**Hand-over after the visit: measuring cell for a gearbox housing plant**

The customer checks machined housings in a separate measuring room and loses hours waiting for results. They want a five-axis cantilever coordinate measuring machine beside the line. We expect to build 60 a year.

What they need:
- Measuring volume 500 × 500 × 450 mm, with each straight axis moving at 300 mm/s.
- Parts up to 150 kg, loaded from the front or the left. Table top no more than 850 mm above the floor.
- Length error within 8 µm anywhere in the volume, in a hall between 18 and 26 °C with dust in the air.
- Floor space 1.5 × 1.5 m, not counting the swung-out monitor. The ceiling leaves 3.0 m.
- No more than 1,200 kg. The site crew moves it over level floor a few times a year, without a crane or forklift.
- Supply: 230 V with 1,000 W continuous, and clean air at 6 bar.

What it must take:
- Their standard two-axis touch probe head, with a notched 20 mm shank, 40 mm long, a hole for a 4 mm pin 22 mm from its axis, and a stylus of up to 50 g.
- Their measuring controller, 456 wide, 268 high and 450 mm deep, 22 kg. Its front must stay in reach.
- A 3 kg monitor with VESA 100 holes, a keyboard and a hand control. The operator stands at the front right and wants to swing them aside.

Safety:
- Emergency stops to ISO 13850, one of them at the loading side.
- The vertical axis must not drop if power or air fails.

## Design

**What 8 µm in a warm hall asks for**

A 500 mm steel length grows 500 × 11e-6 × 6 = 33 µm between 20 and 26 °C. That is four times the allowed error. Stiffness alone cannot meet the target: temperatures must be measured and corrected, and the structure must grow without bending. Weight deflection repeats, so an error map can remove it.

The other hard case is the overhang. At the far end of its measuring range the ram stands 703 mm outside the nearer guide rail.

**A still table and a light moving beam**

The first choice is what moves. A moving table would carry itself and the part, 294 + 150 = 444 kg. The 359 N of the long axis would then need 56 mm to stop it from 300 mm/s. It would also need floor space for its travel.

I keep the table still and put a fixed wall on its right side. A carriage on the wall's top carries the beam, and the beam carries the ram. About 98 kg moves on the long axis, by estimate. The front and left stay open.

Table and wall are granite, joined by six M16 screws and two dowels. The table is 900 × 700 × 155 mm and the wall 220 mm thick. The stone rests on three mounts, so an uneven floor cannot twist it. A screw beside each mount draws it down through a rubber washer.

**A beam that warmth does not bend**

A solid granite beam of 1,003 × 220 × 160 mm would weigh 106 kg, more than everything that moves now. The beam is therefore a hollow A356 casting with 16 mm walls and three 14 mm ribs. At 60 a year a sand mould suits it. The core also rests in sixteen holes in the front, which turned plugs close afterwards. The casting is stabilised before machining, and the rail seats are milled last.

Steel rails on aluminium act like a bimetal strip. By their weight, 1.68 kg each over 760 mm, the two Y rails together average 563 mm² of section. A 70 × 8 mm steel bar under the beam has 560 mm², at about the same distance from the beam's middle. Two smaller bars do the same for the column.

The saddle, column and ram weigh about 42 kg. At full reach they load the carriage with 42 × 9.81 × 0.703 = 290 N m. Over rails 160 mm apart that is 1.8 kN, before the beam's own weight. The wall therefore gets the largest rails, size 25; the beam has size 20 and the column size 15.

**Three screw drives with room to stop**

Each straight axis has a ball screw of 20 mm lead, so 300 mm/s is 900 rpm. The 1.27 N m motor gives 1.27 × 2π × 0.9 / 0.02 = 359 N. The two 0.64 N m motors give 181 N each.

At rated force the slides stop in about 12, 10 and 2 mm, without rotor inertia or delay. The limit switches leave 14, 13 and 6 mm before the rubber bumpers. Inertia and delay could use up the first two margins, but the drives' threefold peak force cuts those stops to about 4 mm.

The Y motor sits over the wall, where its weight does not bend the beam. A Z motor in line with its screw would, with its plug, stand 42 mm out of the hood's top. It hangs behind the column instead and drives through a 1:1 toothed belt.

Steel tape scales with 0.1 µm read heads measure the slides directly, so screw growth does not enter the reading.

**Holding up the ram**

Ram and head weigh about 8.9 kg, or 87 N. A counterweight would put as much again on the overhang. A 16 mm air cylinder at 4 bar lifts 201 mm² × 0.4 MPa = 80 N and adds little mass.

If the air fails, the screw needs 87 × 0.02 / 2π = 0.28 N m to hold. The motor's spring-applied brake gives 1.3 N m.

The bought head has 0.45 N m on each turning axis. The heaviest stylus, taken at the full 89 mm reach, needs 0.05 × 9.81 × 0.089 = 0.04 N m.

**Sheet, plate and covers at 60 a year**

The stand is welded from sawn S235 tube. Carriage, saddle, slider, bearing blocks and nut brackets are milled from 6061 plate, with the seats that must agree cut in one set-up. One rail of each axis and its runners lie against shoulders; the other rail follows. Two-dowel joints between the moving parts use one round hole and one slot, because the distance between holes varies from piece to piece.

Flat and folded covers are laser-cut. The hood's bulging sides are vacuum-formed ABS, which needs only simple moulds. Its crown and chin are sintered PA12. Four bellows, two skirts, a felt wiper and three filter mats keep dust off the guides.

**Cables through the stone**

Cables and the air hose rise through a 50 mm bore in table and wall. Those for the column and ram run through a hollow ledge, the X chain, the beam's root and the Y chain, and then up behind the column. Power lies on one side and signals on the other. A small third chain takes the head's lead to the hollow ram.

Controller, drives and supplies sit in the cabinet. A fan and a roof with 20 mm of foam keep their heat from the table.

**Building and servicing it**

The welded stand gets its feet, castors and electrics first, then the stone as one lift. X rails and carriage follow, then beam, saddle, column and ram. Covers, head, panels and monitor arm come last, and a laser maps the errors. Each read head is set and changed from the side. The hood slides off forward after the saddle cover, the hood's back and four screws are removed.

**Check against the brief**

- Volume 500 × 500 × 450 mm: met, with ranges of −270 to 230, −143 to 357 and −20 to 430 mm. With the stylus down, its ball clears the table by 1 mm at the lowest point. The bumper is 7 mm further, so an overrun there hits the table and pushes the probe module onto its magnet, which cannot give way; the probe may break. This stays open: the ram must become shorter by 6 mm plus the bumper's squeeze, which has to be worked out.
- 300 mm/s: met, at 900 of the motors' 3,000 rpm.
- 150 kg parts: met. With the beam back and a heavy part at the table's rear, the rear mount at the wall comes close to 500 kg or passes it. Each of the three is therefore a 1,500 kg mount, which could bear everything alone: machine, part and the hold-down screws' pull make 950 + 150 + 306 = 1,406 kg.
- 8 µm, 18 to 26 °C: to be tested after mapping, with five temperature sensors in use. None of them touches the part; a sixth, with its input, must be added for it.
- Dust: to be tested. All three axes are covered, but the ram's hood has vent slots behind its motor and a notch for its cables, below which the saddle is cut out for the Y read head, and the carriage hood has openings in its roof. Left open, they would let the hall's dust in. Filter mats close all of them and peel off to be changed; the temperatures of the Y and Z motors behind them have to be measured. Between the saddle's underside and the bellows strips a 10 mm slot to the Y guides stays open; the test must show whether it needs brushes. The cabinet's fan draws in unfiltered air through the left panel's slots, the gap under the stone and openings in the cabinet's floor; all need filters, and the heat behind them has to be worked out.
- Table height: met, 770 mm.
- Floor space: met, 1,264 × 1,318 mm without the monitor arm and tray, which stand out at the front or right in every position. In the operator's place the tray makes the depth about 1.67 m; the buyer must say whether that is allowed.
- Height: met, 2,605 mm.
- Mass: met by estimate, 950 kg.
- 1,000 W: met by estimate. Motion takes (359 + 181 + 181) × 0.3 = 216 W, the controller 250 W and the 24 V supply 108 W, in all 574 W before drive losses. Short peaks can pass 1,000 W.
- Air: met; a regulator brings it to 4 bar.
- Probe head, controller and VESA 100: met. The adapter's bore is 20 mm wide and 40 mm deep, with its pin 22 mm off the axis; the cradle is 457 mm wide inside, and the monitor's holes are 100 mm apart. The controller's front stands out of the right side.
- Monitor swung aside: met, 120° at each of two braked pivots.
- Emergency stops: met in layout, one on the table's left face 700 mm up and one on the hand control, whose white case still needs a yellow ground behind the button.
- Ram held: met for loss of power or air, missed for a broken belt. The brake acts through the belt, so a broken belt leaves only the cylinder, which lifts 7 N less than the weight. The Z screw must get its own spring-applied brake, which adds weight to the overhang. A longer screw end, the brake's seat and its lead have to be worked out; the X chain has only 3 mm of its width left.
- Moving by the crew: missed until there are outriggers. Four 700 kg castors carry the weight, but their track is narrow for the height. The machine must roll slowly; the feet, 19 mm off the floor, catch a lean. Bolt-on outriggers must widen the stand at the front, rear and right for each move; their reach has to be worked out with the castors swivelled inward, and so has their fixing to the stand.
- 60 a year: met by processes that need little tooling: a casting pattern and core box, forming moulds, and dies for the profiles of column, ram and ledges.

One weakness lies outside the targets: there are no guards. The saddle's hood stops 25 mm short of the carriage hood to spare fingers, but the site needs its own risk assessment. Safety laser scanners must stop the axes before anyone can reach them; until then this need is missed. Their places, their field and a safe speed for driving by hand control have to be worked out.

Open points, not yet in the model that follows:
- Holding up release: scanners, screw brake, outriggers, shorter ram, part sensor, cabinet filters and the stop button's yellow ground.

design.py (build123d, millimetres) builds the pieces and their assembly, and ends with product, the parts list, where each made piece names the folder of its shop programs. Its other words: bodies: what moves as one, the first standing still; joins: how the copies of a body hold; joints: a tree, each at 0 in the pose drawn; holds_by: the pair that keeps a setting, or hand, or load; stops: copies that meet at the end of a range; couples: gears, screws, belts and cables; cables: drawn only; order: each copy with the way it comes from, and how far; show: about six seconds of the product at work; slings: cloth or cord fast to two bodies; carries: the load of its use; yearly: how many are made in a year; spec: the ratings, loads, sizes and flows of such a product; drives: what moves each axis; tools: tool points with their payload; unit: two parts of one bought reducer or screw. Part 1 of 5:

FILE: design.py
"""Five-axis cantilever coordinate measuring machine, 500 x 500 x 450.

The machine's X runs along y (on the wall), its Y along x (on the beam), its Z upright.
"""

import itertools
import math
from contextlib import contextmanager
from types import SimpleNamespace as Sizes

from build123d import *


UP, DOWN, RIGHT, LEFT, REAR, FRONT = (0, 0, 1), (0, 0, -1), (1, 0, 0), (-1, 0, 0), (0, 1, 0), (0, -1, 0)
CUT = Mode.SUBTRACT
LOW = (Align.CENTER, Align.CENTER, Align.MIN)


def pm(half, middle=0):
    """The two values that lie half to each side of the middle."""
    return (middle - half, middle + half)


def grid(*values):
    """Every point of the given x, y and z; each is one value or several."""
    return list(itertools.product(*[v if isinstance(v, (tuple, list, range)) else (v,) for v in values]))


def polar(radius, angle, z=0):
    return (radius * math.cos(math.radians(angle)), radius * math.sin(math.radians(angle)), z)


def frame(origin, z, x=None):
    return Plane(origin, x_dir=x, z_dir=z).location


def within(place, points):
    """Points that are given in a place, as seen from outside it."""
    return [tuple(round(v, 4) for v in (place * Pos(*p)).position) for p in points]


# ---------------------------------------------------------------- sizes: metric screws
PITCH = {2: 0.4, 3: 0.5, 4: 0.7, 5: 0.8, 6: 1, 8: 1.25, 10: 1.5, 12: 1.75, 16: 2, 20: 2.5}
TAP_DRILL = {3: 2.5, 4: 3.3, 5: 4.2, 6: 5, 8: 6.8, 10: 8.5, 20: 17.5}
CLEAR = {3: 3.4, 4: 4.5, 5: 5.5, 6: 6.6, 8: 9, 10: 11, 16: 18}
COUNTERBORE = {4: 8, 5: 10, 6: 11, 8: 15, 16: 42}
CAP_HEAD = {3: (5.5, 2.5), 4: (7, 3), 5: (8.5, 4), 6: (10, 5), 8: (13, 6), 10: (16, 8), 16: (24, 14)}  # across, key
BUTTON_HEAD = {3: (5.7, 2), 4: (7.6, 2.5), 5: (9.5, 3), 6: (10.5, 4), 8: (14, 5)}
SUNK_HEAD = 2.24  # across, in diameters
DOWEL_GRIP, DOWEL_DEPTH = 0.02, 9  # a pressed dowel's hole is reamed so much under; a blind one so deep
DOWEL_SLOT = Sizes(play=0.03, run=4)  # so much wider than its dowel, and so long in its straight flanks
NUT = {3: (5.5, 2.4), 4: (7, 3.2), 6: (10, 5.2), 8: (13, 6.8), 12: (18, 6), 16: (24, 8), 20: (30, 18)}  # across flats, high
STONE_WASHER = Sizes(bore=17, d=40, t=6)  # DIN 7349: spreads an M16's 70 kN to 70 MPa on the granite

# ---------------------------------------------------------------- sizes: stand and cabinet
TUBE, TUBE_WALL, TUBE_R = 60, 5, 8
LEG_X, LEG_Y = 410, 270
STAND_X = LEG_X + TUBE / 2
LOWER_RAIL_H, LOWER_RAIL_Z, UPPER_RAIL_Z = 40, 124, 501  # the castors' wheels swing under the lower rails
DECK_Z = LOWER_RAIL_Z + LOWER_RAIL_H / 2
LIFT = Sizes(w=80, h=40, wall=4, x=390, z=582)  # tubes for the lifting bars
LEG_LENGTH = LIFT.z - LIFT.h / 2 - DECK_Z
FOOT_X, FOOT_D = 390, 100
FOOT_REACH, MOUNT_REACH = 86, 66  # from a pad to its boss; a foot screws up 20 for rolling
BOSS_D, BOSS_LENGTH, WELD_PLAY = 40, 50, 0.2
MOUNT_X, BEARER_X = 295, -295  # the stone's three supports
TIP_STOP_Y = 210
# A screw beside each support draws the stone down on it with 1 kN, through a rubber washer, so that the frame cannot twist the stone.
HOLD_DOWN = Sizes(x=220, y=75, hole=22, rubber=10, squeeze=1)
HOLD_DOWNS = [*grid(HOLD_DOWN.x, pm(LEG_Y), 0), (BEARER_X, HOLD_DOWN.y, 0)]
# The cabinet's roof. The fan blows out, and so draws room air through the gap between it and the stone.
ROOF = Sizes(x=438, y=326, t=1.5, mat=20, screws=100)
ROOF_AT = Pos(0, 0, LIFT.z + LIFT.h / 2)
CASTOR = Sizes(x=270, y=185, wheel=100, trail=45, holes=grid(pm(30), pm(40), 0))  # set in so far that the wheels swing clear of the feet
CASTOR_PLATE = Sizes(x=300, w=150, length=570, t=15)
SHEET = 2
PANEL_Y, PANEL_Z, PANEL_RETURN = 330, (80, 612), 75
PANEL_SCREW_Z = (230, 520)
PANEL_PATH = [(-STAND_X - SHEET / 2, PANEL_RETURN - PANEL_Y), (-STAND_X - SHEET / 2, SHEET / 2 - PANEL_Y, SHEET),
              (STAND_X + SHEET / 2, SHEET / 2 - PANEL_Y, SHEET), (STAND_X + SHEET / 2, PANEL_RETURN - PANEL_Y)]
RIGHT_PANEL_AT, LEFT_PANEL_AT = frame((STAND_X + SHEET, 0, 0), RIGHT, REAR), frame((-STAND_X - SHEET, 0, 0), LEFT, FRONT)
KICK_X, KICK_TOP = 436, DECK_Z - LOWER_RAIL_H
KICK_PATH = [(-326, 30), (-326, KICK_TOP - SHEET / 2, SHEET), (-276, KICK_TOP - SHEET / 2)]
KICK_SCREW_X, KICK_SCREW_Y = (-300, 0, 300), -286

# ---------------------------------------------------------------- sizes: controller and electrics
CASE = Sizes(x=(176, 626), half=228, z=(166, 434))
CRADLE = Sizes(x=(220, 500), t=3, half=CASE.half + 1.5, play=1, z=DECK_Z + CASTOR_PLATE.t, top=290)  # the case is screwed to its front wall
CRADLE_PATH = [(-CRADLE.half, CRADLE.top), (-CRADLE.half, CRADLE.z + CRADLE.t / 2, CRADLE.t),
               (CRADLE.half + CRADLE.play, CRADLE.z + CRADLE.t / 2, CRADLE.t), (CRADLE.half + CRADLE.play, CRADLE.top)]
CRADLE_HOLES = grid(pm(55), pm(120), 0)
CASE_SCREW_X, CASE_SCREW_Z = (250, 340), 265
CASE_SOCKET_Y = Sizes(beam=-195, column=-170, head=-145, bus=-70, jog=-45, monitor=-20, stop=25, stand=55, head_supply=85, supply=115, mains=150)
CASE_SOCKET_Z, ARM_LEADS_Z, ARM_LANE = 380, 175, 3  # the leads of monitor and jog box run so far to each side of one line
DECK = Sizes(x=(-222, 165), half=290, t=4, holes=grid(pm(140), pm(LEG_Y), 0))  # the electrical plate
ON_DECK = Pos(0, 0, DECK_Z + DECK.t)
DRIVES_AT, DRIVE_HOLES = grid((-50, 15, 80), -130, 0), grid(0, pm(83), 0)
DRIVE_PLUGS, DRIVE_TOP = {"motor": -60, "mains": -30, "brake": 0, "torque off": 30, "bus": 60}, 160
SUPPLY_AT, SUPPLY_HOLES = Pos(-170, -130, 0) * Rot(0, 0, 90), grid(pm(52.5), pm(38.5), 0)
FILTER_AT, FILTER_HOLES = Pos(-180, 190, 0), grid(pm(32), 0, 0)
DIN_AT, DIN_LENGTH, DIN_HOLES = Pos(-30, 50, 0), 370, grid(pm(176), 0, 0)
REGULATOR_AT, REGULATOR_HOLES = Pos(110, 215, 0), grid(pm(26), 0, 0)
INLET_AT, INLET_HOLES = frame((-180, PANEL_Y, 260), REAR, LEFT), grid(pm(20), 0, 0)
FAN_AT, FAN_HOLES = frame((-20, PANEL_Y - SHEET, 380), FRONT, RIGHT), grid(pm(52.5), pm(52.5), 0)
AIR_AT = frame((110, PANEL_Y, DECK_Z + DECK.t + 25), REAR)
STATION = Sizes(half=34, base=27, high=53, wall=2.5, holes=[(-20, -27, 0), (20, 27, 0)], port=540)  # the stop button at the loading side
BOARD = Sizes(w=100, h=60, t=1.6, lift=15, holes=grid(pm(45), pm(25), 0))
STAND_BOARD, EARTH_STUD = Pos(0, 180, 0), (-110, 130, 0)
EARTH_Z, EARTH_LEAD = 214, 30  # height of the earth wires, and how far each runs straight from its stud
EARTHS = {  # each point looks out of its metal, which is masked there
    "Front panel": frame((-STAND_X, -314, EARTH_Z + EARTH_LEAD), RIGHT, REAR),
    "Rear panel": frame((-84, PANEL_Y - SHEET, EARTH_Z + EARTH_LEAD), FRONT, RIGHT),
    "Right panel": frame((STAND_X + SHEET, 200, 490), LEFT, FRONT),
    "Left panel": frame((-STAND_X - SHEET, -20, EARTH_Z - EARTH_LEAD), RIGHT, FRONT),
    "Cradle": frame((240, CASE.half + CRADLE.play + CRADLE.t, EARTH_Z + EARTH_LEAD), REAR, LEFT),
    "Castor plate": frame((-CASTOR_PLATE.x, 0, CRADLE.z), UP, REAR),
}
SOCKETS = {"trunk": (8, -20), "near": (-32, 21), "far": (-20, 21), "heat": (-9, 21), "second heat": (1, 21), "lamp": (11, 21), "reader": (-2, 3), "second reader": (29, 3)}

# ---------------------------------------------------------------- sizes: granite
TABLE = Sizes(w=900, deep=700, t=155, top=770)
WALL = Sizes(t=220, high=560, y=(-350, 650), flare=(-266, -74), opening=310)
WALL_X = (TABLE.w - WALL.t) / 2
WALL_BOLTS, WALL_DOWELS, WALL_BOLT_SINK = grid(pm(65), (-280, 0, 280), 0), grid(0, pm(300), 0), 36
RISER_Y, RISER_D = -205, 50  # the cables' bore through table and wall
MOTOR_LEAD_Z = -55
STATION_AT = frame((-TABLE.w / 2, -40, 700), LEFT, FRONT)  # ISO 13850: 600 or more above the floor
TABLE_SENSOR_AT = frame((250, RISER_Y + 12, TABLE.top - TABLE.t), RIGHT, FRONT)
GUIDE = Pos(WALL_X, 0, TABLE.top + WALL.high)  # on the middle line of the wall's top, at y = 0

# ---------------------------------------------------------------- sizes: profile rails
RAIL_PITCH = 60
# One rail of each axis, and its two runners, are pushed against shoulders before their screws are tightened; the other rail follows them.
RAIL_SHOULDER, RUNNER_SHOULDER, SHOULDER_W = 3, 4, 12
RAIL_X = Sizes(size=25, length=980, w=23, h=22, waist=16.6, m=6, hole=7, head=11, sink=9, screw=25, top=40, gap=5.5,
               block=(84, 58, 48), holes=(35, 35), deep=8, span=80, middle=150, blocks=(60, 280))
RAIL_Y = Sizes(size=20, length=760, w=20, h=17.5, waist=14.6, m=5, hole=6, head=9.5, sink=8.5, screw=20, top=30, gap=4.6,
               block=(77.5, 50.5, 44), holes=(36, 32), deep=6, span=68, middle=-166, blocks=(-350, -200))
RAIL_Z = Sizes(size=15, length=720, w=15, h=15, waist=11, m=4, hole=4.5, head=7.5, sink=5.3, screw=20, top=28, gap=4.3,
               block=(61.4, 39.4, 34), holes=(26, 26), deep=5, span=55, middle=375, blocks=(76, 260))
# Steel bars on the far side of beam and column match the rails' area times its lever, so that warmth does not bend the aluminium.
BEAM_BAR = Sizes(length=760, w=70, t=8, m=6)
COLUMN_BAR = Sizes(length=660, w=30, t=8, m=5, x=26, middle=345)

# ---------------------------------------------------------------- sizes: ball screw sets
# A set's frame: z along the screw from its fixed shoulder, y away from the face that it stands on.
SCREW_HIGH, LEAD = 31, 20
LARGE = Sizes(journal=15, collar=19.5, end=12, ring=20.4, outer=32, wide=9, nut=39, flange=(62, 46), circle=50, m=5, throat=27, bumper=(38, 23),
              groove=14.3, clip=(3.6, 2.2, 3.3), locknut=25, hanger=47)
SMALL = Sizes(journal=10, collar=14.5, end=8, ring=15.1, outer=26, wide=8, nut=32, flange=(53, 38), circle=42, m=4, throat=21, bumper=(33, 18),
              groove=9.6, clip=(3.3, 1.8, 2.4), locknut=18, hanger=35)
JOURNAL, COLLAR, DRIVE_END, LOCKNUT_AT, LOCKNUT_T = 40, 8, 20, -28, 10
# nip: the fixed pair stands out of its block, so that the cap clamps it; float: room for the far bearing as the screw warms.
BLOCK = Sizes(half=36, top=22, wall=4, foot=28, sink=13, nip=0.3, float=1)  # bearing block
CAP_T, CAP_HOLES = 5, grid(pm(15), pm(15), 0)
BUMPER_T, NUT_FLANGE, NUT_LENGTH = 10, 10, 47
NUT_FIRST = BLOCK.wall + BUMPER_T + NUT_FLANGE  # the nut's seat when it meets the near bumper
BRACKET = Sizes(half=42, high=25, length=36, shim=1)  # nut bracket; its height includes the shim
BRACKET_HOLES = grid(pm(36), BRACKET.high, pm(10, BRACKET.length / 2))
BRACKET_GRIP = 7  # metal under the heads of its screws
CHANNEL = 44  # half the width of the channel that a screw lies in
SWITCH = Sizes(x=-36, half=12, spot=7, trip=1)  # the nut bracket covers its spot so far past the measuring range
SENSOR_X = 20
MOTOR = Sizes(square=60, spigot=50, shaft=14, out=30, plug=10, holes=[polar(35, a) for a in (45, 135, 225, 315)])
MOTOR_400, MOTOR_200, MOTOR_BRAKED = 125, 100, 135  # lengths
MOTOR_FACE, COUPLING_AT, PLATE_T = -96, -78, 16

# ---------------------------------------------------------------- sizes: scales and read heads
# A scale lies outside a rail, which screens it from the screw's grease. Its head hangs between two runners, in a notch in the slide's edge.
# A head's frame: on the rails' seat under its middle, x along the scale, y outward.
SCALE_W, SCALE_T = 8, 0.2
READER = Sizes(length=35, w=13.5, z=(1, 11), holes=grid(pm(9), 0, 11), lead=32, port=14)
HANGER = Sizes(length=30, w=14, t=3, above=6, wall=-READER.w / 2)  # wall: the notch's, which it is screwed to
READER_NOTCH = Sizes(half=36, r=11)

# ---------------------------------------------------------------- sizes: guideway, from the middle line of the wall's top
FRONT_CAP = Sizes(length=239, top=72, nose=-23, knee=157, heel=20, bottom=-95, plate=-72)
REAR_CAP = Sizes(length=79, top=72, nose=-17, knee=79, heel=18, bottom=-68, plate=-64)
COVER = 3  # wall of the sintered covers
SKIN, SKIN_R, TAB_T = 1.5, 3, 3  # the welded covers: their sheet, its inside bend radius, and their collars and tabs
END_BOLTS = grid(pm(45), 0, (-20, -50))  # their inserts lie well inside those of the rails
CAP_SCREW_X, CAP_SCREW_Y = 60, -11.5
CARRIAGE = Sizes(half=107, y=(5, 335), z=(RAIL_X.top, 70))
X_BELLOWS = Sizes(half=115, z=(2, 75), fold=11, web=56)
X_HOOD = Sizes(half=115, y=(6, 334), z=(71, 280), brow=(95, 232, 130), step=(170, 250, 152), screws=grid(78, (122, 266), 0), well=15, vent=(-66, -48))
X_HOOD_PATH = [(X_HOOD.y[0] + SKIN / 2, X_HOOD.z[0]), (X_HOOD.y[0] + SKIN / 2, *X_HOOD.brow[1:]), (X_HOOD.brow[0], X_HOOD.z[1] - SKIN / 2, SKIN_R),
               (X_HOOD.y[1] - SKIN / 2, X_HOOD.z[1] - SKIN / 2, SKIN), (X_HOOD.y[1] - SKIN / 2, X_HOOD.z[0])]
WEDGE_PATH = [(X_HOOD.half - SKIN / 2, X_HOOD.y[0] + SKIN + WELD_PLAY), (X_HOOD.step[0] - SKIN / 2, X_HOOD.step[1], SKIN), (X_HOOD.step[0] - SKIN / 2, X_HOOD.y[1] - SKIN)]
LEDGE = Sizes(w=60, h=24, wall=4, flange=54, screw=34, top=-74, joint=-50, short=300, long=600, chain=32, lip=(2, 5), earth=(12, 25), liner=1)
LEDGE_WINDOWS = {  # the cables come in through the short ledge's back, and rise into the chain through the long one's top
    LEDGE.short: Sizes(at=frame((0, RISER_Y - WALL.y[0], -LEDGE.h / 2), RIGHT, REAR), length=56, w=14, r=6),
    LEDGE.long: Sizes(at=frame((LEDGE.chain, 75, 0), DOWN, REAR), length=90, w=44, r=7),
}
X_CHAIN = Sizes(inner=40, high=22, bend=85, pitch=30, loop=450, tail=190, reach=520, back=130, anchor=32, grip=6, ears=12, screw=6, hung=False, closed=True)
CHAIN_LEAD, CHAIN_SIDE = 15, 2.5
X_CHAIN_AT = GUIDE * Pos(WALL.t / 2 + LEDGE.chain, LEDGE.joint - CHAIN_LEAD, LEDGE.top)

# ---------------------------------------------------------------- sizes: beam, from the middle line of its underside
BEAM_Y = 215
BEAM_AT = Pos(0, BEAM_Y, GUIDE.position.Z + CARRIAGE.z[1])
BEAM = Sizes(x=(-563, 440), half=110, high=160, wall=16, roof=20, floor=134, ribs=(-372, -172, 28), rib=14, crease=12)
PLUG = Sizes(d=42, play=0.1, t=5, hole=36, places=grid(range(-522, 179, 100), -BEAM.half, pm(33, BEAM.high / 2)))
BEAM_BOLTS = grid(pm(RAIL_X.span, WALL_X), (-72, -22, 22, 72), 0)
BEAM_DOWELS = grid(pm(RAIL_X.span, WALL_X), 0, 0)
BOLT_SEAT, BOLT_WASHER = 14, Sizes(bore=10.5, d=20, t=2, seat=21)  # ISO 7089
BEAM_BOARD = frame((360, -BEAM.half, 80), FRONT, RIGHT)
SENSOR_PORT, SENSOR_PORT_D, CHAIN_PORT, CHAIN_PORT_D = (290, -BEAM.half, 101), 20, (150, BEAM.half, 59), 40
BEAM_CAP = Sizes(x=-628, step=-595, top=206, screws=grid(BEAM.x[0], pm(99), (11, 148)))
ANCHOR = Sizes(face=-591, cheek=-553, wing=-513, screws=grid(-535, pm(99), BEAM.high))
STRIP = Sizes(w=15, h=20, t=2, length=390, holes=(-160, 0, 160), inset=8.5, seams=(-100, -30, 60), seam=0.5)
STRIP_X = [ANCHOR.wing + 1 + (k + 0.5) * STRIP.length + k for k in range(2)]
Y_BELLOWS = Sizes(half=107, z=(181, 205), fold=14, web=189.5)
Y_PLATE_SCREW, Y_LEDGE_X = 70, 80
Y_CHAIN = Sizes(inner=40, high=22, bend=60, pitch=30, loop=540, tail=120, reach=600, back=105, anchor=32, grip=25, ears=12, screw=6, hung=True, closed=False)
Y_LEDGE_TOP = BEAM.high + RAIL_Y.top - CHAIN_SIDE - Y_CHAIN.high - 2 * Y_CHAIN.bend
Y_LEDGE_AT = Pos(Y_LEDGE_X, BEAM.half, Y_LEDGE_TOP) * Rot(0, 0, 90)
Y_CHAIN_AT = BEAM_AT * Y_LEDGE_AT * Pos(LEDGE.chain, -CHAIN_LEAD, 0)
TOW = Sizes(length=28, w=60, h=28, t=5, holes=grid(pm(7), 0, 20.5))  # tows the X chain
TOW_AT = frame((BEAM.x[1], 39, 28.5), DOWN, REAR)

# ---------------------------------------------------------------- sizes: Z slide, from the ram's axis at the saddle's top
RAM_X, SADDLE_T = -300, 25
SLIDE = Pos(RAM_X, 0, BEAM_AT.position.Z + BEAM.high + RAIL_Y.top + SADDLE_T)
SADDLE = Sizes(x=(-76, 126), nose=(85, 113), y=(68, 338), tail=(-40, 382))
COLUMN = Sizes(half=75, y=(70, 135), floor=98, high=821, bolt_x=62, foot_y=84, dowel_y=106, head_y=(106, 124))
GUSSET = Sizes(high=230, deep=140, w=30, web=6, flange=10, line=18, up=(60, 200), along=(60, 100))
COLUMN_BOARD = frame((0, COLUMN.y[1], 275), REAR, LEFT)
RAM = Sizes(half=30, r=5, bore=50, z=(-591, 460), bolt=22)
SLIDER = Sizes(x=(-76, 73), y=(RAM.half, COLUMN.y[0] - RAIL_Z.top), z=(45, 341), bolts=(60, 190, 320))
RAM_DOWELS, COLUMN_DOWELS = grid(20, RAM.half, (80, 300)), grid(pm(COLUMN.bolt_x), COLUMN.dowel_y, 0)
RAM_SENSOR_AT = frame((15, -RAM.half, -60), UP, LEFT)
TOP_PLATE_T, PULLEY_SPAN = 8, 100
PULLEY = Sizes(teeth=24, d=37.06, flange=42, hub=28, hub_length=9, face=11, belt=9, back=1.7)  # HTD 5M
STAY = Sizes(z=(401, 413), clear=78.5, out=85, screws=(84, 120))
RAM_BRACKET_T = 12
CYLINDER = Sizes(x=-52, d=20, z=(-110, STAY.z[0]), rod=6, piston=-68, port=-100)
Z_CHAIN = Sizes(inner=14, high=12, bend=25, pitch=20, loop=473, tail=40, reach=490, back=532, anchor=6, grip=6, ears=17, screw=8, hung=False, closed=False)
Z_CHAIN_AT = frame((54, 18, STAY.z[1]), FRONT, LEFT)
ADAPTER_T = 14
# Two set screws bear in notches of the head's shank, which catch on them if they ease; a pin clocks the head.
SHANK = Sizes(d=20, length=40, flat=8.5, screws=((FRONT, 7), (RIGHT, 20)), pin=(0, 22, 0))
HEAD = Sizes(top=RAM.z[0] - ADAPTER_T, neck=31, shoulder=-25, half=42, bottom=-101, knuckle=-128, ball=23.5, barrel=28, joint=37, nose=67, tip=89)

# ---------------------------------------------------------------- sizes: Z hood, in the same frame
HOOD = Sizes(half=87.5, t=1.5, glue=0.1, play=0.5, edge=-43, apex=-71, bow=260, back=206.5, chin=-173, lip=-129, seam=910, top=990, r=80, back_from=350)
HOOD_MID = HOOD.half - HOOD.t / 2
HOOD_FRONT_PATH = [(-HOOD_MID, -10), (-HOOD_MID, HOOD.edge, 3), (0, HOOD.apex, HOOD.bow), (HOOD_MID, HOOD.edge, 3), (HOOD_MID, -10)]
BACK_MID = HOOD_MID - 0.3  # the back's returns slide in between crown and sides
HOOD_BACK_PATH = [(BACK_MID, 175), (BACK_MID, HOOD.back - HOOD.t / 2, 2), (-BACK_MID, HOOD.back - HOOD.t / 2, 2), (-BACK_MID, 175)]
BOW_CENTRE = HOOD.apex + (HOOD.bow + HOOD.t / 2) / math.cos(math.atan2(HOOD.edge - HOOD.apex, HOOD_MID))
LOW_POSTS, HIGH_POSTS = (grid(pm(COLUMN.bolt_x), COLUMN.y[1], z) for z in (388, 740))
HOOD_POSTS = LOW_POSTS + HIGH_POSTS
LUG = Sizes(x=(52, 86.5), w=32, t=3, screw=82, holes=grid(COLUMN.bolt_x, pm(8), 0), z=(495, 780))  # holds the hood to the column
LUG_PLACES = [frame((0, COLUMN.y[1], z), REAR, way) for way in (RIGHT, LEFT) for z in LUG.z]
BATTEN = Sizes(w=28, h=28, t=5, length=315)
HOOD_GAP = HOOD.back - HOOD.t - COLUMN.y[1]
LAMP = Sizes(w=12, z=(378, 778))
CHIN = Sizes(knee=18, back=100, collar=-122, screws=grid(pm(35), 89, -SADDLE_T))
# A formed shell: the corners of its rim (y, z, radius), and how far the side that follows each corner leans in.
SIDE_SHELL = Sizes(deep=20, wall=2, lean=[4, 4, 4, 4, 12, 12, 12],
                   rim=[(-40, HOOD.lip, 16), (CHIN.knee, HOOD.chin, 30), (CHIN.back, HOOD.chin, 10), (CHIN.back, 3, 6), (202, 3, 16), (202, 938, 18), (-40, 938, 125)])
CHEEK = Sizes(deep=21, wall=2, lean=[4, 4, 4, 21, 21, 21, 21],
              rim=[(16, HOOD.chin, 18), (102, HOOD.chin, 10), (102, 1, 6), (316, 1, 18), (316, 48, 40), (212, 375, 30), (16, 375, 34)])
SIDE_INSIDE = HOOD.half + HOOD.glue + SIDE_SHELL.deep - SIDE_SHELL.wall
SADDLE_COVER_PATH = [(338, HOOD.t / 2), (315, HOOD.t / 2, 2), (315, 48, 2), (HOOD.back + HOOD.t / 2, 376, 2), (HOOD.back + HOOD.t / 2, 398)]
SADDLE_COVER_SCREWS, NOTCH = grid(pm(68), 329, 0), Sizes(half=40, high=32, r=8)  # the cables pass through the notch
DUST_MAT = Sizes(t=3, plug=10, cables=((-18, 4), (0, 7), (15, 7), (28, 5)), high=20)  # plug: thickness in the notch; cables: x and diameter there


# ---------------------------------------------------------------- sizes: the three linear axes
def linear_axis(near, far, overrun, **sizes):
    """near, far: the ends of the measuring range at the screw's fixed and floating bearing. nut: where the nut's seat is drawn.
    overrun: from there to the bumpers; it is more than the slide needs to stop from full speed with the rated force."""
    ends = [end + (overrun if end > 0 else -overrun) for end in (near, far)]
    return Sizes(ends=ends, range=sorted(ends), overrun=overrun, nut=NUT_FIRST + abs(ends[0]), **sizes)


# at: the screw set's frame; bed: the rails' frame (x along them); port: where the sensors' leads leave; side: that of the scale, along the bed's y.
X_AXIS = linear_axis(-270, 230, 15, name="X", set=LARGE, d=20, port=65, side=1, fixed="stand", moving="beam", rail=RAIL_X,
                     at=GUIDE * frame((0, WALL.y[0] - PLATE_T - MOTOR_FACE, SCREW_HIGH), REAR, LEFT), bed=GUIDE * Rot(0, 0, 90))
Y_AXIS = linear_axis(357, -143, 14, name="Y", set=SMALL, d=16, port=65, side=1, fixed="beam", moving="saddle", rail=RAIL_Y,  # ends 25 short of the carriage hood
                     at=BEAM_AT * frame((190, 0, BEAM.floor + SCREW_HIGH), LEFT, FRONT), bed=BEAM_AT * Pos(0, 0, BEAM.high))
Z_AXIS = linear_axis(430, -20, 7, name="Z", set=SMALL, d=12, port=300, side=-1, fixed="saddle", moving="ram", rail=RAIL_Z,
                     at=SLIDE * frame((0, COLUMN.floor - SCREW_HIGH, COLUMN.high - MOTOR.out), DOWN, RIGHT), bed=SLIDE * frame((0, COLUMN.y[0], 0), FRONT, UP))
Y_PLATE_X = Y_AXIS.at.position.X - MOTOR_FACE - PLATE_T  # the face that the bellows end on
Z_MOTOR_Y = COLUMN.floor - SCREW_HIGH + PULLEY_SPAN

# ---------------------------------------------------------------- sizes: monitor arm
ARM = Sizes(x=600, swing=236, reach=435, slope=49, root=223, w=30, h=60, wall=3, r=4, range=(0, 120))
ARM_BRACKET_Z, KNUCKLE = (150, 186), Sizes(d=40, top=297, flat=12)
SLEEVE = Sizes(d=56, z=(636, 745.5), flat=22, stop=90)
ARM_TUBE_ENDS = [x / math.cos(math.radians(ARM.slope)) for x in (KNUCKLE.flat, ARM.reach - SLEEVE.flat)]
BUSH = Sizes(bore=20, d=23, length=11.5, flange=30, t=1.5)
PIN_D, SHIM_T, WASHER_T = 19.95, 1, 1.6
SPRING = Sizes(d=40, bore=20.4, t=1, free=2.3, fitted=1.5)  # 940 N: each pivot holds 2 N m
# The stop disc sits on a square at the pin's end; its two fingers meet a step in the housing, so far from the axis.
STOP = Sizes(t=5, r=20.3, wall=21, finger=15, square=14, seat=4.6, play=0.25)
STEP = BUSH.t + SHIM_T + SPRING.fitted + STOP.t
TRAY = Sizes(w=500, y=(-206, 44), t=28, rim=8, recess=3, turn=-32.5, range=(-30, 90), screws=grid(pm(25), (-135, -50), 0))
JOG = Sizes(w=120, deep=150, t=16, at=Pos(174, -106, TRAY.t - TRAY.recess), stop=(28, 42), hole=(140, 18, 0))
CARRIER = Sizes(w=80, neck=60, y=(-150, 120), t=8, hole=32, lead=16)
MONITOR = Sizes(w=430, h=290, t=32, hump=30, bezel=15, tilt=15, y=56, z=130)
VESA_HOLES, VESA_T = grid(pm(50), MONITOR.t + MONITOR.hump, pm(50, MONITOR.h / 2)), 3  # VESA 100
POST = Sizes(w=30, deep=20, wall=2, r=3, top=190)
ARM_AT = Pos(ARM.x, -LEG_Y, 0) * Rot(0, 0, ARM.swing)
SLEEVE_AT = ARM_AT * Pos(ARM.reach, 0, 0)
TRAY_AT = Pos(SLEEVE_AT.position) * Pos(0, 0, SLEEVE.z[1] + BUSH.t + CARRIER.t) * Rot(0, 0, TRAY.turn)  # the tray's underside
MONITOR_AT = TRAY_AT * Pos(0, MONITOR.y, MONITOR.z) * Rot(-MONITOR.tilt, 0, 0)
POST_Y = MONITOR.t + MONITOR.hump + VESA_T + POST.deep / 2
POST_FOOT = POST_Y * math.tan(math.radians(MONITOR.tilt)) - MONITOR.z / math.cos(math.radians(MONITOR.tilt))
UNDER_POST = within(TRAY_AT.inverse() * MONITOR_AT, [(0, POST_Y, POST_FOOT)])[0]
ARM_DISC_TURN = 180 - sum(ARM.range) / 2 - ARM.swing
TRAY_DISC_TURN = SLEEVE.stop - sum(TRAY.range) / 2


# ---------------------------------------------------------------- hole patterns that two pieces share
def block_span(axis):
    return axis.range[1] - axis.range[0] + NUT_LENGTH + 2 * (BLOCK.wall + BUMPER_T)


def thread_length(axis):
    return block_span(axis) + BLOCK.float


def reader_at(axis):
    rail = axis.rail
    return axis.bed * Pos(sum(rail.blocks) / 2, 0, 0) * Rot(0, 0, 90 - 90 * axis.side) * Pos(0, rail.span + (rail.w + READER.w) / 2 + 1, 0)


def scale_length(axis):
    return axis.range[1] - axis.range[0] + READER.length + 5


def hanger_holes(size, out=0):
    return grid(pm(9), HANGER.wall + out, size.hanger)


def rail_stations(rail):
    count = int((rail.length - 16) // RAIL_PITCH) + 1
    return [(k - (count - 1) / 2) * RAIL_PITCH for k in range(count)]


def rail_holes(axis, z=0):
    return within(axis.bed, grid([axis.rail.middle + s for s in rail_stations(axis.rail)], pm(axis.rail.span), z))


def runner_holes(axis, above=0):
    rail = axis.rail
    return [p for x, y in grid(rail.blocks, pm(rail.span)) for p in within(axis.bed, grid(pm(rail.holes[0] / 2, x), pm(rail.holes[1] / 2, y), rail.top + above))]


def bearing_block_places(axis):
    return [axis.at, axis.at * Pos(0, 0, block_span(axis)) * Rot(0, 180, 0)]


def foot_holes(size, y):
    return grid(pm(BLOCK.foot), y, (BLOCK.wall - 2 * size.wide) / 2)


def bearing_block_holes(axis, y=-SCREW_HIGH):
    return [p for place in bearing_block_places(axis) for p in within(place, foot_holes(axis.set, y))]


def switch_stations(axis):
    inward = axis.overrun - SWITCH.trip + SWITCH.spot
    return NUT_FIRST + inward, NUT_FIRST + axis.range[1] - axis.range[0] + BRACKET.length - inward


def switch_places(axis):
    return [axis.at * Pos(SWITCH.x, -SCREW_HIGH, z) * Rot(0, turn, 0) for z, turn in zip(switch_stations(axis), (0, 180))]


def switch_holes(axis):
    return [tuple(place.position) for place in switch_places(axis)]


def bracket_holes(axis, above=0):
    return within(axis.at * Pos(0, above, axis.nut), BRACKET_HOLES)


def sensor_port(axis):
    return within(axis.at, [(0, -SCREW_HIGH, axis.port)])


def bar_holes(bar, z=0):
    return grid(rail_stations(bar), 0, z)


def ledge_holes(length, x=0):
    return grid(x, (25, length - 25) if length == LEDGE.short else (25, length / 2, length - 25), LEDGE.screw)


def chain_anchor_holes(chain, z=0):
    return grid(pm(chain.ears), chain.anchor, z)


def chain_end_holes(chain, above=0):
    return grid(pm(chain.ears), chain.loop - chain.back + chain.grip, CHAIN_SIDE + 2 * chain.bend + chain.high * chain.hung + above)


def seen_from(place, points):
    """Points of the machine in the coordinates of a piece that stands at this place."""
    return within(place.inverse(), points)


X_LEDGES = [(LEDGE.short, Pos(WALL.t / 2, WALL.y[0], LEDGE.top)), (LEDGE.long, Pos(WALL.t / 2, LEDGE.joint, LEDGE.top))]
LEDGE_EARTHS = [GUIDE * at * frame((*LEDGE.earth, -LEDGE.h), DOWN, way) for (_, at), way in zip(X_LEDGES, (RIGHT, LEFT))]
BEAM_BAR_AT = frame((RAIL_Y.middle, 0, 0), DOWN, RIGHT)
COLUMN_BARS_AT = [frame((x, COLUMN.y[1], COLUMN_BAR.middle), REAR, UP) for x in pm(COLUMN_BAR.x)]


# ---------------------------------------------------------------- features
def block(x, y, z, mode=Mode.ADD, r=0, along=Axis.Z):
    """A box between these limits; r rounds the edges that run along one axis."""
    x, y, z = sorted(x), sorted(y), sorted(z)
    box = Solid.make_box(x[1] - x[0], y[1] - y[0], z[1] - z[0], Plane((x[0], y[0], z[0])))
    add(box.fillet(r, box.edges().filter_by(along)) if r else box, mode=mode)


def pins(d, points, way, length, mode=Mode.ADD):
    with Locations(*[frame(p, way) for p in points]):
        Cylinder(d / 2, length, align=LOW, mode=mode)


def disc(d, z, mode=Mode.ADD):
    """A cylinder on the z axis between two heights."""
    pins(d, [(0, 0, min(z))], UP, abs(z[1] - z[0]), mode)


def holes(d, points, way, depth):
    pins(d, points, way, depth, CUT)


def tapped(m, points, way, depth):
    """Blind threads, drilled two pitches deeper."""
    holes(m, points, way, depth)
    holes(TAP_DRILL[m], points, way, depth + 2 * PITCH[m])


def counterbored(m, points, way, depth, sink):
    holes(CLEAR[m], points, way, depth)
    holes(COUNTERBORE[m], points, way, sink)


def dowel_slot(d, pair, way, depth):
    """For the second dowel of a pair. It points at the first, so that it sets the angle and leaves their distance free."""
    first, second = map(Vector, pair)
    with BuildSketch(Plane(second, x_dir=second - first, z_dir=way)) as slot:
        SlotCenterToCenter(DOWEL_SLOT.run, d + DOWEL_SLOT.play)
    extrude(slot.sketch, amount=depth, dir=way, mode=CUT)


def lead_in(d, points, way, size=0.5):
    """A 45 degree chamfer at the mouth of a bore."""
    with Locations(*[frame(p, way) for p in points]):
        Cone(d / 2 + size, d / 2, size, align=LOW, mode=CUT)


def reader_notch(axis, place):
    """The notch and the two threads for the read head's hanger, in a slide that stands at this place."""
    at = Plane(place.inverse() * reader_at(axis))
    half, r = READER_NOTCH.half, READER_NOTCH.r
    prism(at, [(-half, HANGER.wall, r), (half, HANGER.wall, r), (half, 40), (-half, 40)], (0, 80), CUT)
    tapped(4, within(at.location, hanger_holes(axis.set)), tuple(-at.y_dir), 9)


def stud_hole(name, t, place=Pos()):
    """For the earth stud that is pressed into a sheet which stands at this place."""
    at = Plane(place.inverse() * EARTHS[name])
    holes(4, [tuple(at.origin)], tuple(-at.z_dir), t)


def angle_bar(size):
    """Angle section along x, with its heel on the axis."""
    block(pm(size.length / 2), (0, size.w), (0, size.t))
    block(pm(size.length / 2), (0, size.t), (0, size.h))


def hexagon(flats, z, mode=Mode.ADD):
    prism(Plane.XY, [polar(flats / math.sqrt(3), a)[:2] for a in range(0, 360, 60)], z, mode)


def outline(corners):
    """A closed outline through corners (x, y) or (x, y, radius)."""
    spots, turns = [Vector(*c[:2]) for c in corners], []
    for k, (corner, here) in enumerate(zip(corners, spots)):
        back, on = (spots[k - 1] - here).normalized(), (spots[(k + 1) % len(spots)] - here).normalized()
        r, half = corner[2] if len(corner) > 2 else 0, math.radians(back.get_angle(on)) / 2
        turns.append([here + back * r / math.tan(half), here + (back + on).normalized() * (r / math.sin(half) - r), here + on * r / math.tan(half)] if r else [here])
    edges = []
    for before, turn in zip(turns[-1:] + turns, turns):
        edges.append(Edge.make_line(before[-1], turn[0]))
        if len(turn) == 3:
            edges.append(Edge.make_three_point_arc(*turn))
    return Wire(edges)


def prism(plane, corners, span, mode=Mode.ADD):
    """An outline drawn on a plane and extruded between two distances from it."""
    extrude(plane.offset(min(span)) * Face(outline(corners)), amount=abs(span[1] - span[0]), dir=plane.z_dir, mode=mode)


def shifted(before, here, after, first, second):
    """A corner whose two sides are moved to their left, and the way it turns (1 is left)."""
    a, b = [(Vector(*q[:2]) - Vector(*p[:2])).normalized() for p, q in ((before, here), (here, after))]
    turn = a.cross(b).Z
    spot = Vector(*here[:2]) + (b * first - a * second) / turn
    return spot.X, spot.Y, math.copysign(1, turn)


def bent(path, t):
    """The section of a bent sheet, from its middle line: ends (x, y) and bends (x, y, inside radius)."""
    def left_side(line):
        ends = []
        for end, p, q in ((line[0], line[0], line[1]), (line[-1], line[-2], line[-1])):
            way = (Vector(*q[:2]) - Vector(*p[:2])).normalized()
            ends.append((end[0] - way.Y * t / 2, end[1] + way.X * t / 2))
        bends = [(shifted(*line[k - 1:k + 2], t / 2, t / 2), line[k][2]) for k in range(1, len(line) - 1)]
        return [ends[0], *[(x, y, r if turn > 0 else r + t) for (x, y, turn), r in bends], ends[1]]
    return left_side(path) + left_side(path[::-1])


def box_tube(w, h, wall, r, span):
    """Rectangular tube along x."""
    block(span, pm(w / 2), pm(h / 2), r=r, along=Axis.X)
    block(span, pm(w / 2 - wall), pm(h / 2 - wall), CUT, r - wall, Axis.X)


def turned(profile, mode=Mode.ADD):
    """A profile of (radius, z) revolved about z."""
    revolve(Plane.XZ * Face(outline(profile)), Axis.Z, mode=mode)


def threads(m, points, way, length, male=False, pitch=None):
    """The threads of a bought piece, as the product lists them."""
    return [{"male": male, "d": m, "pitch": pitch or PITCH[m], "from": list(p), "to": [a + length * b for a, b in zip(p, way)]} for p in points]


def cut_threads(listed):
    ways = [(t, Vector(*t["to"]) - Vector(*t["from"])) for t in listed if not t["male"]]
    add([Solid.make_cylinder(t["d"] / 2, way.length, Plane(tuple(t["from"]), z_dir=way)) for t, way in ways], mode=CUT)


# ---------------------------------------------------------------- made pieces: stand and cabinet
def make_leg():
    with BuildPart() as leg:
        block(pm(TUBE / 2), pm(TUBE / 2), (0, LEG_LENGTH), r=TUBE_R)
        block(pm(TUBE / 2 - TUBE_WALL), pm(TUBE / 2 - TUBE_WALL), (0, LEG_LENGTH), CUT, TUBE_R - TUBE_WALL)
        holes(4, grid(TUBE / 2, 0, [z - DECK_Z for z in PANEL_SCREW_Z]), LEFT, TUBE_WALL)
    return leg.part


def make_lower_rail():
    half = LOWER_RAIL_H / 2
    with BuildPart() as rail:
        box_tube(TUBE, LOWER_RAIL_H, TUBE_WALL, TUBE_R, pm(STAND_X))
        holes(BOSS_D, grid(pm(FOOT_X), 0, -half), UP, TUBE_WALL)
        holes(5, grid(KICK_SCREW_X, KICK_SCREW_Y + LEG_Y, -half), UP, TUBE_WALL)
        holes(5, [(x, 0, half) for x, y, _ in DECK.holes if y < 0], DOWN, TUBE_WALL)
    return rail.part


def make_upper_rail():
    with BuildPart() as rail:
        box_tube(TUBE, TUBE, TUBE_WALL, TUBE_R, pm(LEG_X - TUBE / 2))
        holes(BOSS_D, [(MOUNT_X, 0, TUBE / 2)], DOWN, TUBE_WALL)
        holes(HOLD_DOWN.hole, [(HOLD_DOWN.x, 0, TUBE / 2)], DOWN, TUBE)
    return rail.part


def make_bearer():
    with BuildPart() as bearer:
        box_tube(TUBE, TUBE, TUBE_WALL, TUBE_R, pm(LEG_Y - TUBE / 2))
        holes(BOSS_D, [(0, 0, TUBE / 2)], DOWN, TUBE_WALL)
        holes(HOLD_DOWN.hole, [(HOLD_DOWN.y, 0, TUBE / 2)], DOWN, TUBE)
    return bearer.part


def make_lifting_tube():
    with BuildPart() as tube:
        box_tube(LIFT.w, LIFT.h, LIFT.wall, TUBE_R, pm(PANEL_Y - SHEET))
        holes(8, grid(pm(TIP_STOP_Y), 0, LIFT.h / 2), DOWN, LIFT.wall)
        holes(5, grid(pm(ROOF.screws), 0, LIFT.h / 2), DOWN, LIFT.wall)
    return tube.part


def make_foot_boss():
    with BuildPart() as boss:
        disc(BOSS_D - WELD_PLAY, (0, BOSS_LENGTH))
        chamfer(boss.edges().filter_by(GeomType.CIRCLE), 1)
        disc(20, (0, BOSS_LENGTH), CUT)
    return boss.part


def make_castor_plate():
    with BuildPart() as plate:
        block(pm(CASTOR_PLATE.w / 2), pm(CASTOR_PLATE.length / 2), (0, CASTOR_PLATE.t), r=8)
        for y in pm(CASTOR.y):
            holes(8, within(Pos(CASTOR.x - CASTOR_PLATE.x, y, 0), CASTOR.holes), UP, CASTOR_PLATE.t)
        holes(6, CRADLE_HOLES, UP, CASTOR_PLATE.t)
        disc(4, (0, CASTOR_PLATE.t), CUT)  # the frame's earth screw
    return plate.part


def make_kick_plate():
    with BuildPart() as plate:
        prism(Plane.YZ, bent(KICK_PATH, SHEET), pm(KICK_X))
        holes(BOSS_D + 16, grid(pm(FOOT_X), -LEG_Y, KICK_TOP), DOWN, SHEET)
        holes(CLEAR[5], grid(KICK_SCREW_X, KICK_SCREW_Y, KICK_TOP), DOWN, SHEET)
    return plate.part


def end_panel():
    """What the front and the rear panel share: two returns, their screw holes, and windows for the lifting tubes."""
    prism(Plane.XY, bent(PANEL_PATH, SHEET), PANEL_Z)
    holes(CLEAR[5], grid(-STAND_X - SHEET, -LEG_Y, PANEL_SCREW_Z), RIGHT, 2 * (STAND_X + SHEET))
    for x in pm(LIFT.x):
        block(pm(LIFT.w / 2 + 0.6, x), pm(SHEET, -PANEL_Y), pm(LIFT.h / 2 + 0.6, LIFT.z), CUT, TUBE_R, Axis.Y)


def make_front_panel():
    with BuildPart() as panel:
        end_panel()
        block(pm(5, STAND_X), pm(KNUCKLE.d / 2 + 6, -LEG_Y), (ARM_BRACKET_Z[0] - 6, ARM_BRACKET_Z[1] + 6), CUT, 3, Axis.X)
        stud_hole("Front panel", SHEET)
    return panel.part


def make_rear_panel():
    half_turn = Rot(0, 0, 180)
    inlet, fan = (half_turn * INLET_AT).position, (half_turn * FAN_AT).position
    with BuildPart() as panel:
        end_panel()
        block(pm(13.75, inlet.X), pm(SHEET, -PANEL_Y), pm(23.75, inlet.Z), CUT, 1, Axis.Y)  # IEC 60320 C14 inlet
        holes(CLEAR[3], within(half_turn * INLET_AT, INLET_HOLES), REAR, SHEET)
        stud_hole("Rear panel", SHEET, half_turn)
        holes(12.5, within(half_turn * AIR_AT, [(0, 0, 0)]), REAR, SHEET)
        holes(CLEAR[4], within(half_turn * FAN_AT, FAN_HOLES), FRONT, SHEET)
        for z in range(-50, 51, 10):
            block(pm(round(math.sqrt(57**2 - z**2)), fan.X), pm(SHEET, -PANEL_Y), pm(3, fan.Z + z), CUT, 2, Axis.Y)
    return panel.part


def side_panel():
    block(pm(PANEL_Y - 2 * SHEET), PANEL_Z, (0, SHEET), r=2)
    holes(CLEAR[5], grid(pm(LEG_Y), PANEL_SCREW_Z, 0), UP, SHEET)  # wide for M4, as the frame is welded


def make_right_panel():
    with BuildPart() as panel:
        side_panel()
        block(pm(CASE.half + 5), (CRADLE.z - 2, CASE.z[1] + 3), (0, SHEET), CUT, 2)
        block(pm(KNUCKLE.d / 2 + 5, -LEG_Y), (ARM_BRACKET_Z[0] - 5, ARM_BRACKET_Z[1] + 5), (0, SHEET), CUT, 2)
        block(pm(10, -CASE.half - 5), pm(10, ARM_LEADS_Z), (0, SHEET), CUT, 4)  # for the leads of monitor and jog box
        stud_hole("Right panel", SHEET, RIGHT_PANEL_AT)
    return panel.part


def make_left_panel():
    with BuildPart() as panel:
        side_panel()
        holes(CARRIER.lead, [(-STATION_AT.position.Y, STATION.port, 0)], UP, SHEET)  # for the stop button's lead
        stud_hole("Left panel", SHEET, LEFT_PANEL_AT)
        for x, z in grid((-110, 0, 110), range(200, 261, 15)):
            block(pm(45, x), pm(3, z), (0, SHEET), CUT, 2)
    return panel.part


def make_cradle():
    with BuildPart() as cradle:
        prism(Plane.YZ, bent(CRADLE_PATH, CRADLE.t), CRADLE.x)
        holes(CLEAR[6], within(Pos(CASTOR_PLATE.x, 0, CRADLE.z), CRADLE_HOLES), UP, CRADLE.t)
        holes(CLEAR[6], grid(CASE_SCREW_X, -CASE.half, CASE_SCREW_Z), FRONT, CRADLE.t)
        stud_hole("Cradle", CRADLE.t)
    return cradle.part


def roof_outline(half, z):
    """With openings for the stone's supports, their screws and the cables."""
    pad = FOOT_D / 2 + 8
    block(pm(half), pm(ROOF.y), z, r=3)
    block(pm(pad, BEARER_X), (-pad, HOLD_DOWN.y + 18), z, CUT, 5)
    for y in ((-TABLE.deep / 2, RISER_Y + 35), (LEG_Y - pad, TABLE.deep / 2)):
        block((HOLD_DOWN.x - 18, MOUNT_X + pad), y, z, CUT, 5)


def make_roof():
    with BuildPart() as roof:
        roof_outline(ROOF.x, (0, ROOF.t))
        holes(20, grid(-LIFT.x, pm(TIP_STOP_Y), 0), UP, ROOF.t)
        holes(CLEAR[6], grid(pm(LIFT.x), pm(ROOF.screws), 0), UP, ROOF.t)  # wide for M5, as the frame is welded
    return roof.part


def make_roof_mat():
    with BuildPart() as mat:
        roof_outline(LIFT.x - LIFT.w / 2 - 4, (-ROOF.mat, 0))
    return mat.part


def make_electrical_plate():
    with BuildPart() as plate:
        block(DECK.x, pm(DECK.half), (-DECK.t, 0), r=5)
        holes(CLEAR[6], DECK.holes, DOWN, DECK.t)
        holes(CLEAR[3], within(SUPPLY_AT, SUPPLY_HOLES), DOWN, DECK.t)
        holes(3, within(STAND_BOARD, BOARD.holes), DOWN, DECK.t)
        for at in DRIVES_AT:
            holes(4, within(Pos(*at), DRIVE_HOLES), DOWN, DECK.t)
        holes(4, within(FILTER_AT, FILTER_HOLES) + within(DIN_AT, DIN_HOLES) + within(REGULATOR_AT, REGULATOR_HOLES) + [EARTH_STUD], DOWN, DECK.t)
    return plate.part


def make_axis_board():
    with BuildPart() as board:
        block(pm(BOARD.w / 2), pm(BOARD.h / 2), (0, BOARD.t))
        holes(3.2, BOARD.holes, UP, BOARD.t)
    return board.part


# ---------------------------------------------------------------- made pieces: ball screw sets
def make_bearing_block(size):
    back = BLOCK.nip - 2 * size.wide
    with BuildPart() as housing:
        prism(Plane.XY, [(-BLOCK.half, -SCREW_HIGH), (BLOCK.half, -SCREW_HIGH), (BLOCK.half, BLOCK.top, 2), (-BLOCK.half, BLOCK.top, 2)], (back, BLOCK.wall))
        disc(size.outer, (back, 0), CUT)  # H7
        lead_in(size.outer, [(0, 0, back)], UP)
        disc(size.throat, (0, BLOCK.wall), CUT)
        tapped(4, within(Pos(0, 0, back), CAP_HOLES), UP, 9)
        counterbored(6, foot_holes(size, BLOCK.top), FRONT, BLOCK.top + SCREW_HIGH, BLOCK.sink)
    return housing.part

def make_bearing_cap(size):
    with BuildPart() as cap:
        block(pm(BLOCK.top - 0.5), pm(BLOCK.top - 0.5), (0, CAP_T), r=5)
        disc(size.throat, (0, CAP_T), CUT)
        holes(CLEAR[4], CAP_HOLES, UP, CAP_T)
    return cap.part


def spacer_sizes(size):
    return size.journal + 0.1, size.journal + 4.5, -LOCKNUT_AT - 2 * size.wide


def make_spacer(size):
    bore, d, length = spacer_sizes(size)
    with BuildPart() as spacer:
        disc(d, (0, length))
        chamfer(spacer.edges().filter_by(GeomType.CIRCLE).sort_by(Axis.Z)[-1], 0.3)
        disc(bore, (0, length), CUT)
    return spacer.part


def make_bumper(size):
    with BuildPart() as bumper:
        disc(size.bumper[0], (0, BUMPER_T))
        disc(size.bumper[1], (0, BUMPER_T), CUT)
    return bumper.part


def make_nut_bracket(size):
    half, low, top = BRACKET.half, -BRACKET.high, BRACKET.high - BRACKET.shim
    with BuildPart() as bracket:
        prism(Plane.XY, [(-half, low, 1), (half, low, 1), (half, top), (-half, top)], (0, BRACKET.length))
        disc(size.nut, (0, BRACKET.length), CUT)  # H7
        lead_in(size.nut, [(0, 0, 0)], UP)
        tapped(size.m, nut_holes(size), UP, 12)
        tapped(5, BRACKET_HOLES, FRONT, 11)
    return bracket.part


def make_nut_shim():  # picked from a set of 0.8 to 1.2 to fill the measured gap, so that the nut does not bend its screw
    with BuildPart() as shim:
        block(pm(BRACKET.half), (BRACKET.high - BRACKET.shim, BRACKET.high), (0, BRACKET.length), r=2, along=Axis.Y)
        holes(CLEAR[5], BRACKET_HOLES, FRONT, BRACKET.shim)
    return shim.part


def make_hanger(size):
    wall, low = HANGER.wall, READER.z[1]
    with BuildPart() as hanger:
        block(pm(HANGER.length / 2), (wall, wall + HANGER.w), (low, low + HANGER.t))
        block(pm(HANGER.length / 2), (wall, wall + HANGER.t), (low, size.hanger + HANGER.above))
        holes(CLEAR[3], READER.holes, UP, HANGER.t)  # their play sets the head's yaw
        holes(CLEAR[5], hanger_holes(size), REAR, HANGER.t)  # wide for M4, to set the gap on a feeler
    return hanger.part


def make_balancing_bar(size):
    with BuildPart() as bar:
        block(pm(size.length / 2), pm(size.w / 2), (0, size.t))
        holes(CLEAR[size.m], bar_holes(size), UP, size.t)
        lead_in(CLEAR[size.m], bar_holes(size, size.t), DOWN, (SUNK_HEAD * size.m - CLEAR[size.m]) / 2)
    return bar.part


def nut_holes(size, z=0):
    return [polar(size.circle / 2, angle, z) for angle in (30, 150, 210, 330)]


# ---------------------------------------------------------------- made pieces: guideway
def motor_seat(place):
    """The spigot's bore and four threads for a 60 mm servo flange, through a plate."""
    way = tuple(Plane(place).z_dir)
    holes(MOTOR.spigot, [tuple(place.position)], way, PLATE_T)
    lead_in(MOTOR.spigot, [tuple(place.position)], way)
    holes(5, within(place, MOTOR.holes), way, PLATE_T)


def end_plate(cap):
    """A plate on the wall's end, which lies at y = 0; its cap slips over it."""
    block(pm(WALL.t / 2 - SKIN - 1), (-PLATE_T, 0), (cap.plate, cap.top - SKIN), r=6, along=Axis.Y)
    counterbored(8, within(Pos(0, -PLATE_T, 0), END_BOLTS), REAR, PLATE_T, 8)
    tapped(4, grid(pm(CAP_SCREW_X), CAP_SCREW_Y, cap.top - SKIN), DOWN, 9)


def make_front_plate():
    with BuildPart() as plate:
        end_plate(FRONT_CAP)
        motor_seat(frame((0, -PLATE_T, SCREW_HIGH), REAR, LEFT))
        holes(20, [(0, -PLATE_T, MOTOR_LEAD_Z)], REAR, PLATE_T)
    return plate.part


def make_rear_plate():
    with BuildPart() as plate:
        end_plate(REAR_CAP)
    return plate.part


def nose_path(cap):
    """The middle line of the strip that closes a guideway cap's end and underside."""
    end, half = SKIN / 2 - cap.length, SKIN / 2
    knee = [(-cap.knee, cap.nose + half, SKIN_R)] if cap.knee < cap.length else []
    return [(end, cap.top), (end, cap.nose + half, SKIN_R), *knee, (-cap.heel, cap.bottom + half, SKIN_R), (-1 - TAB_T, cap.bottom + half)]


def cap_path(cap):
    (left, right), top = pm((WALL.t - SKIN) / 2), cap.top - SKIN / 2
    return [(left, cap.bottom), (left, top, SKIN_R), (right, top, SKIN_R), (right, cap.bottom)]


def cap_room(cap, mode):
    block(pm(WALL.t / 2 - SKIN), (-cap.length, 0), (-WALL.t, cap.top - SKIN), mode, SKIN_R, Axis.Y)


def make_guide_cap(cap):
    nose = nose_path(cap)
    with BuildPart() as cover:
        prism(Plane.XZ, bent(cap_path(cap), SKIN), (0, cap.length))
        prism(Plane.YZ, [*bent(nose, SKIN)[len(nose):], (nose[-1][0], cap.top)], pm(WALL.t), Mode.INTERSECT)
        holes(CLEAR[4], grid(pm(CAP_SCREW_X), CAP_SCREW_Y, cap.top), DOWN, SKIN)
    return cover.part


def make_cap_nose(cap):  # its welds are ground round; they are drawn as edges
    with BuildPart() as nose:
        prism(Plane.YZ, bent(nose_path(cap), SKIN), pm(WALL.t / 2))
        cap_room(cap, Mode.INTERSECT)
    return nose.part


def make_cap_collar():
    """Meets the bellows."""
    with BuildPart() as collar:
        block(pm(X_BELLOWS.half), (-1 - TAB_T, -1), (-40, X_BELLOWS.z[1]), r=3, along=Axis.Y)
        cap_room(FRONT_CAP, CUT)
    return collar.part


def ledge_section():
    """A hollow profile: the cables run in it, the chain on it, behind a lip. Its back lies at x = 0, its top at z = 0."""
    w, h, t, (lip, rise) = LEDGE.w, LEDGE.h, LEDGE.wall, LEDGE.lip
    rim = [(0, -h), (w, -h), (w, rise), (w - lip, rise), (w - lip, 0), (t, 0), (t, LEDGE.flange), (0, LEDGE.flange)]
    return rim, [(t, t - h), (w - t, t - h), (w - t, -t), (t, -t)]


def ledge_window(length, inset, mode):
    window = LEDGE_WINDOWS[length]
    x, y, r = window.length / 2 - inset, window.w / 2 - inset, window.r - inset
    prism(Plane(window.at), [(-x, -y, r), (x, -y, r), (x, y, r), (-x, y, r)], (0, LEDGE.wall), mode)


def make_ledge(length):
    (rim, duct), t = ledge_section(), LEDGE.wall
    with BuildPart() as ledge:
        prism(Plane.XZ, rim, (0.5 - length, -0.5))
        prism(Plane.XZ, duct, (-length, 0), CUT)
        holes(CLEAR[6], ledge_holes(length), RIGHT, t)
        ledge_window(length, 0, CUT)
        holes(4, [(*LEDGE.earth, -LEDGE.h)], UP, t)  # the earth screw
        if length == LEDGE.long:
            holes(4, within(Pos(LEDGE.chain, -CHAIN_LEAD, 0), chain_anchor_holes(X_CHAIN)), DOWN, t)
    return ledge.part
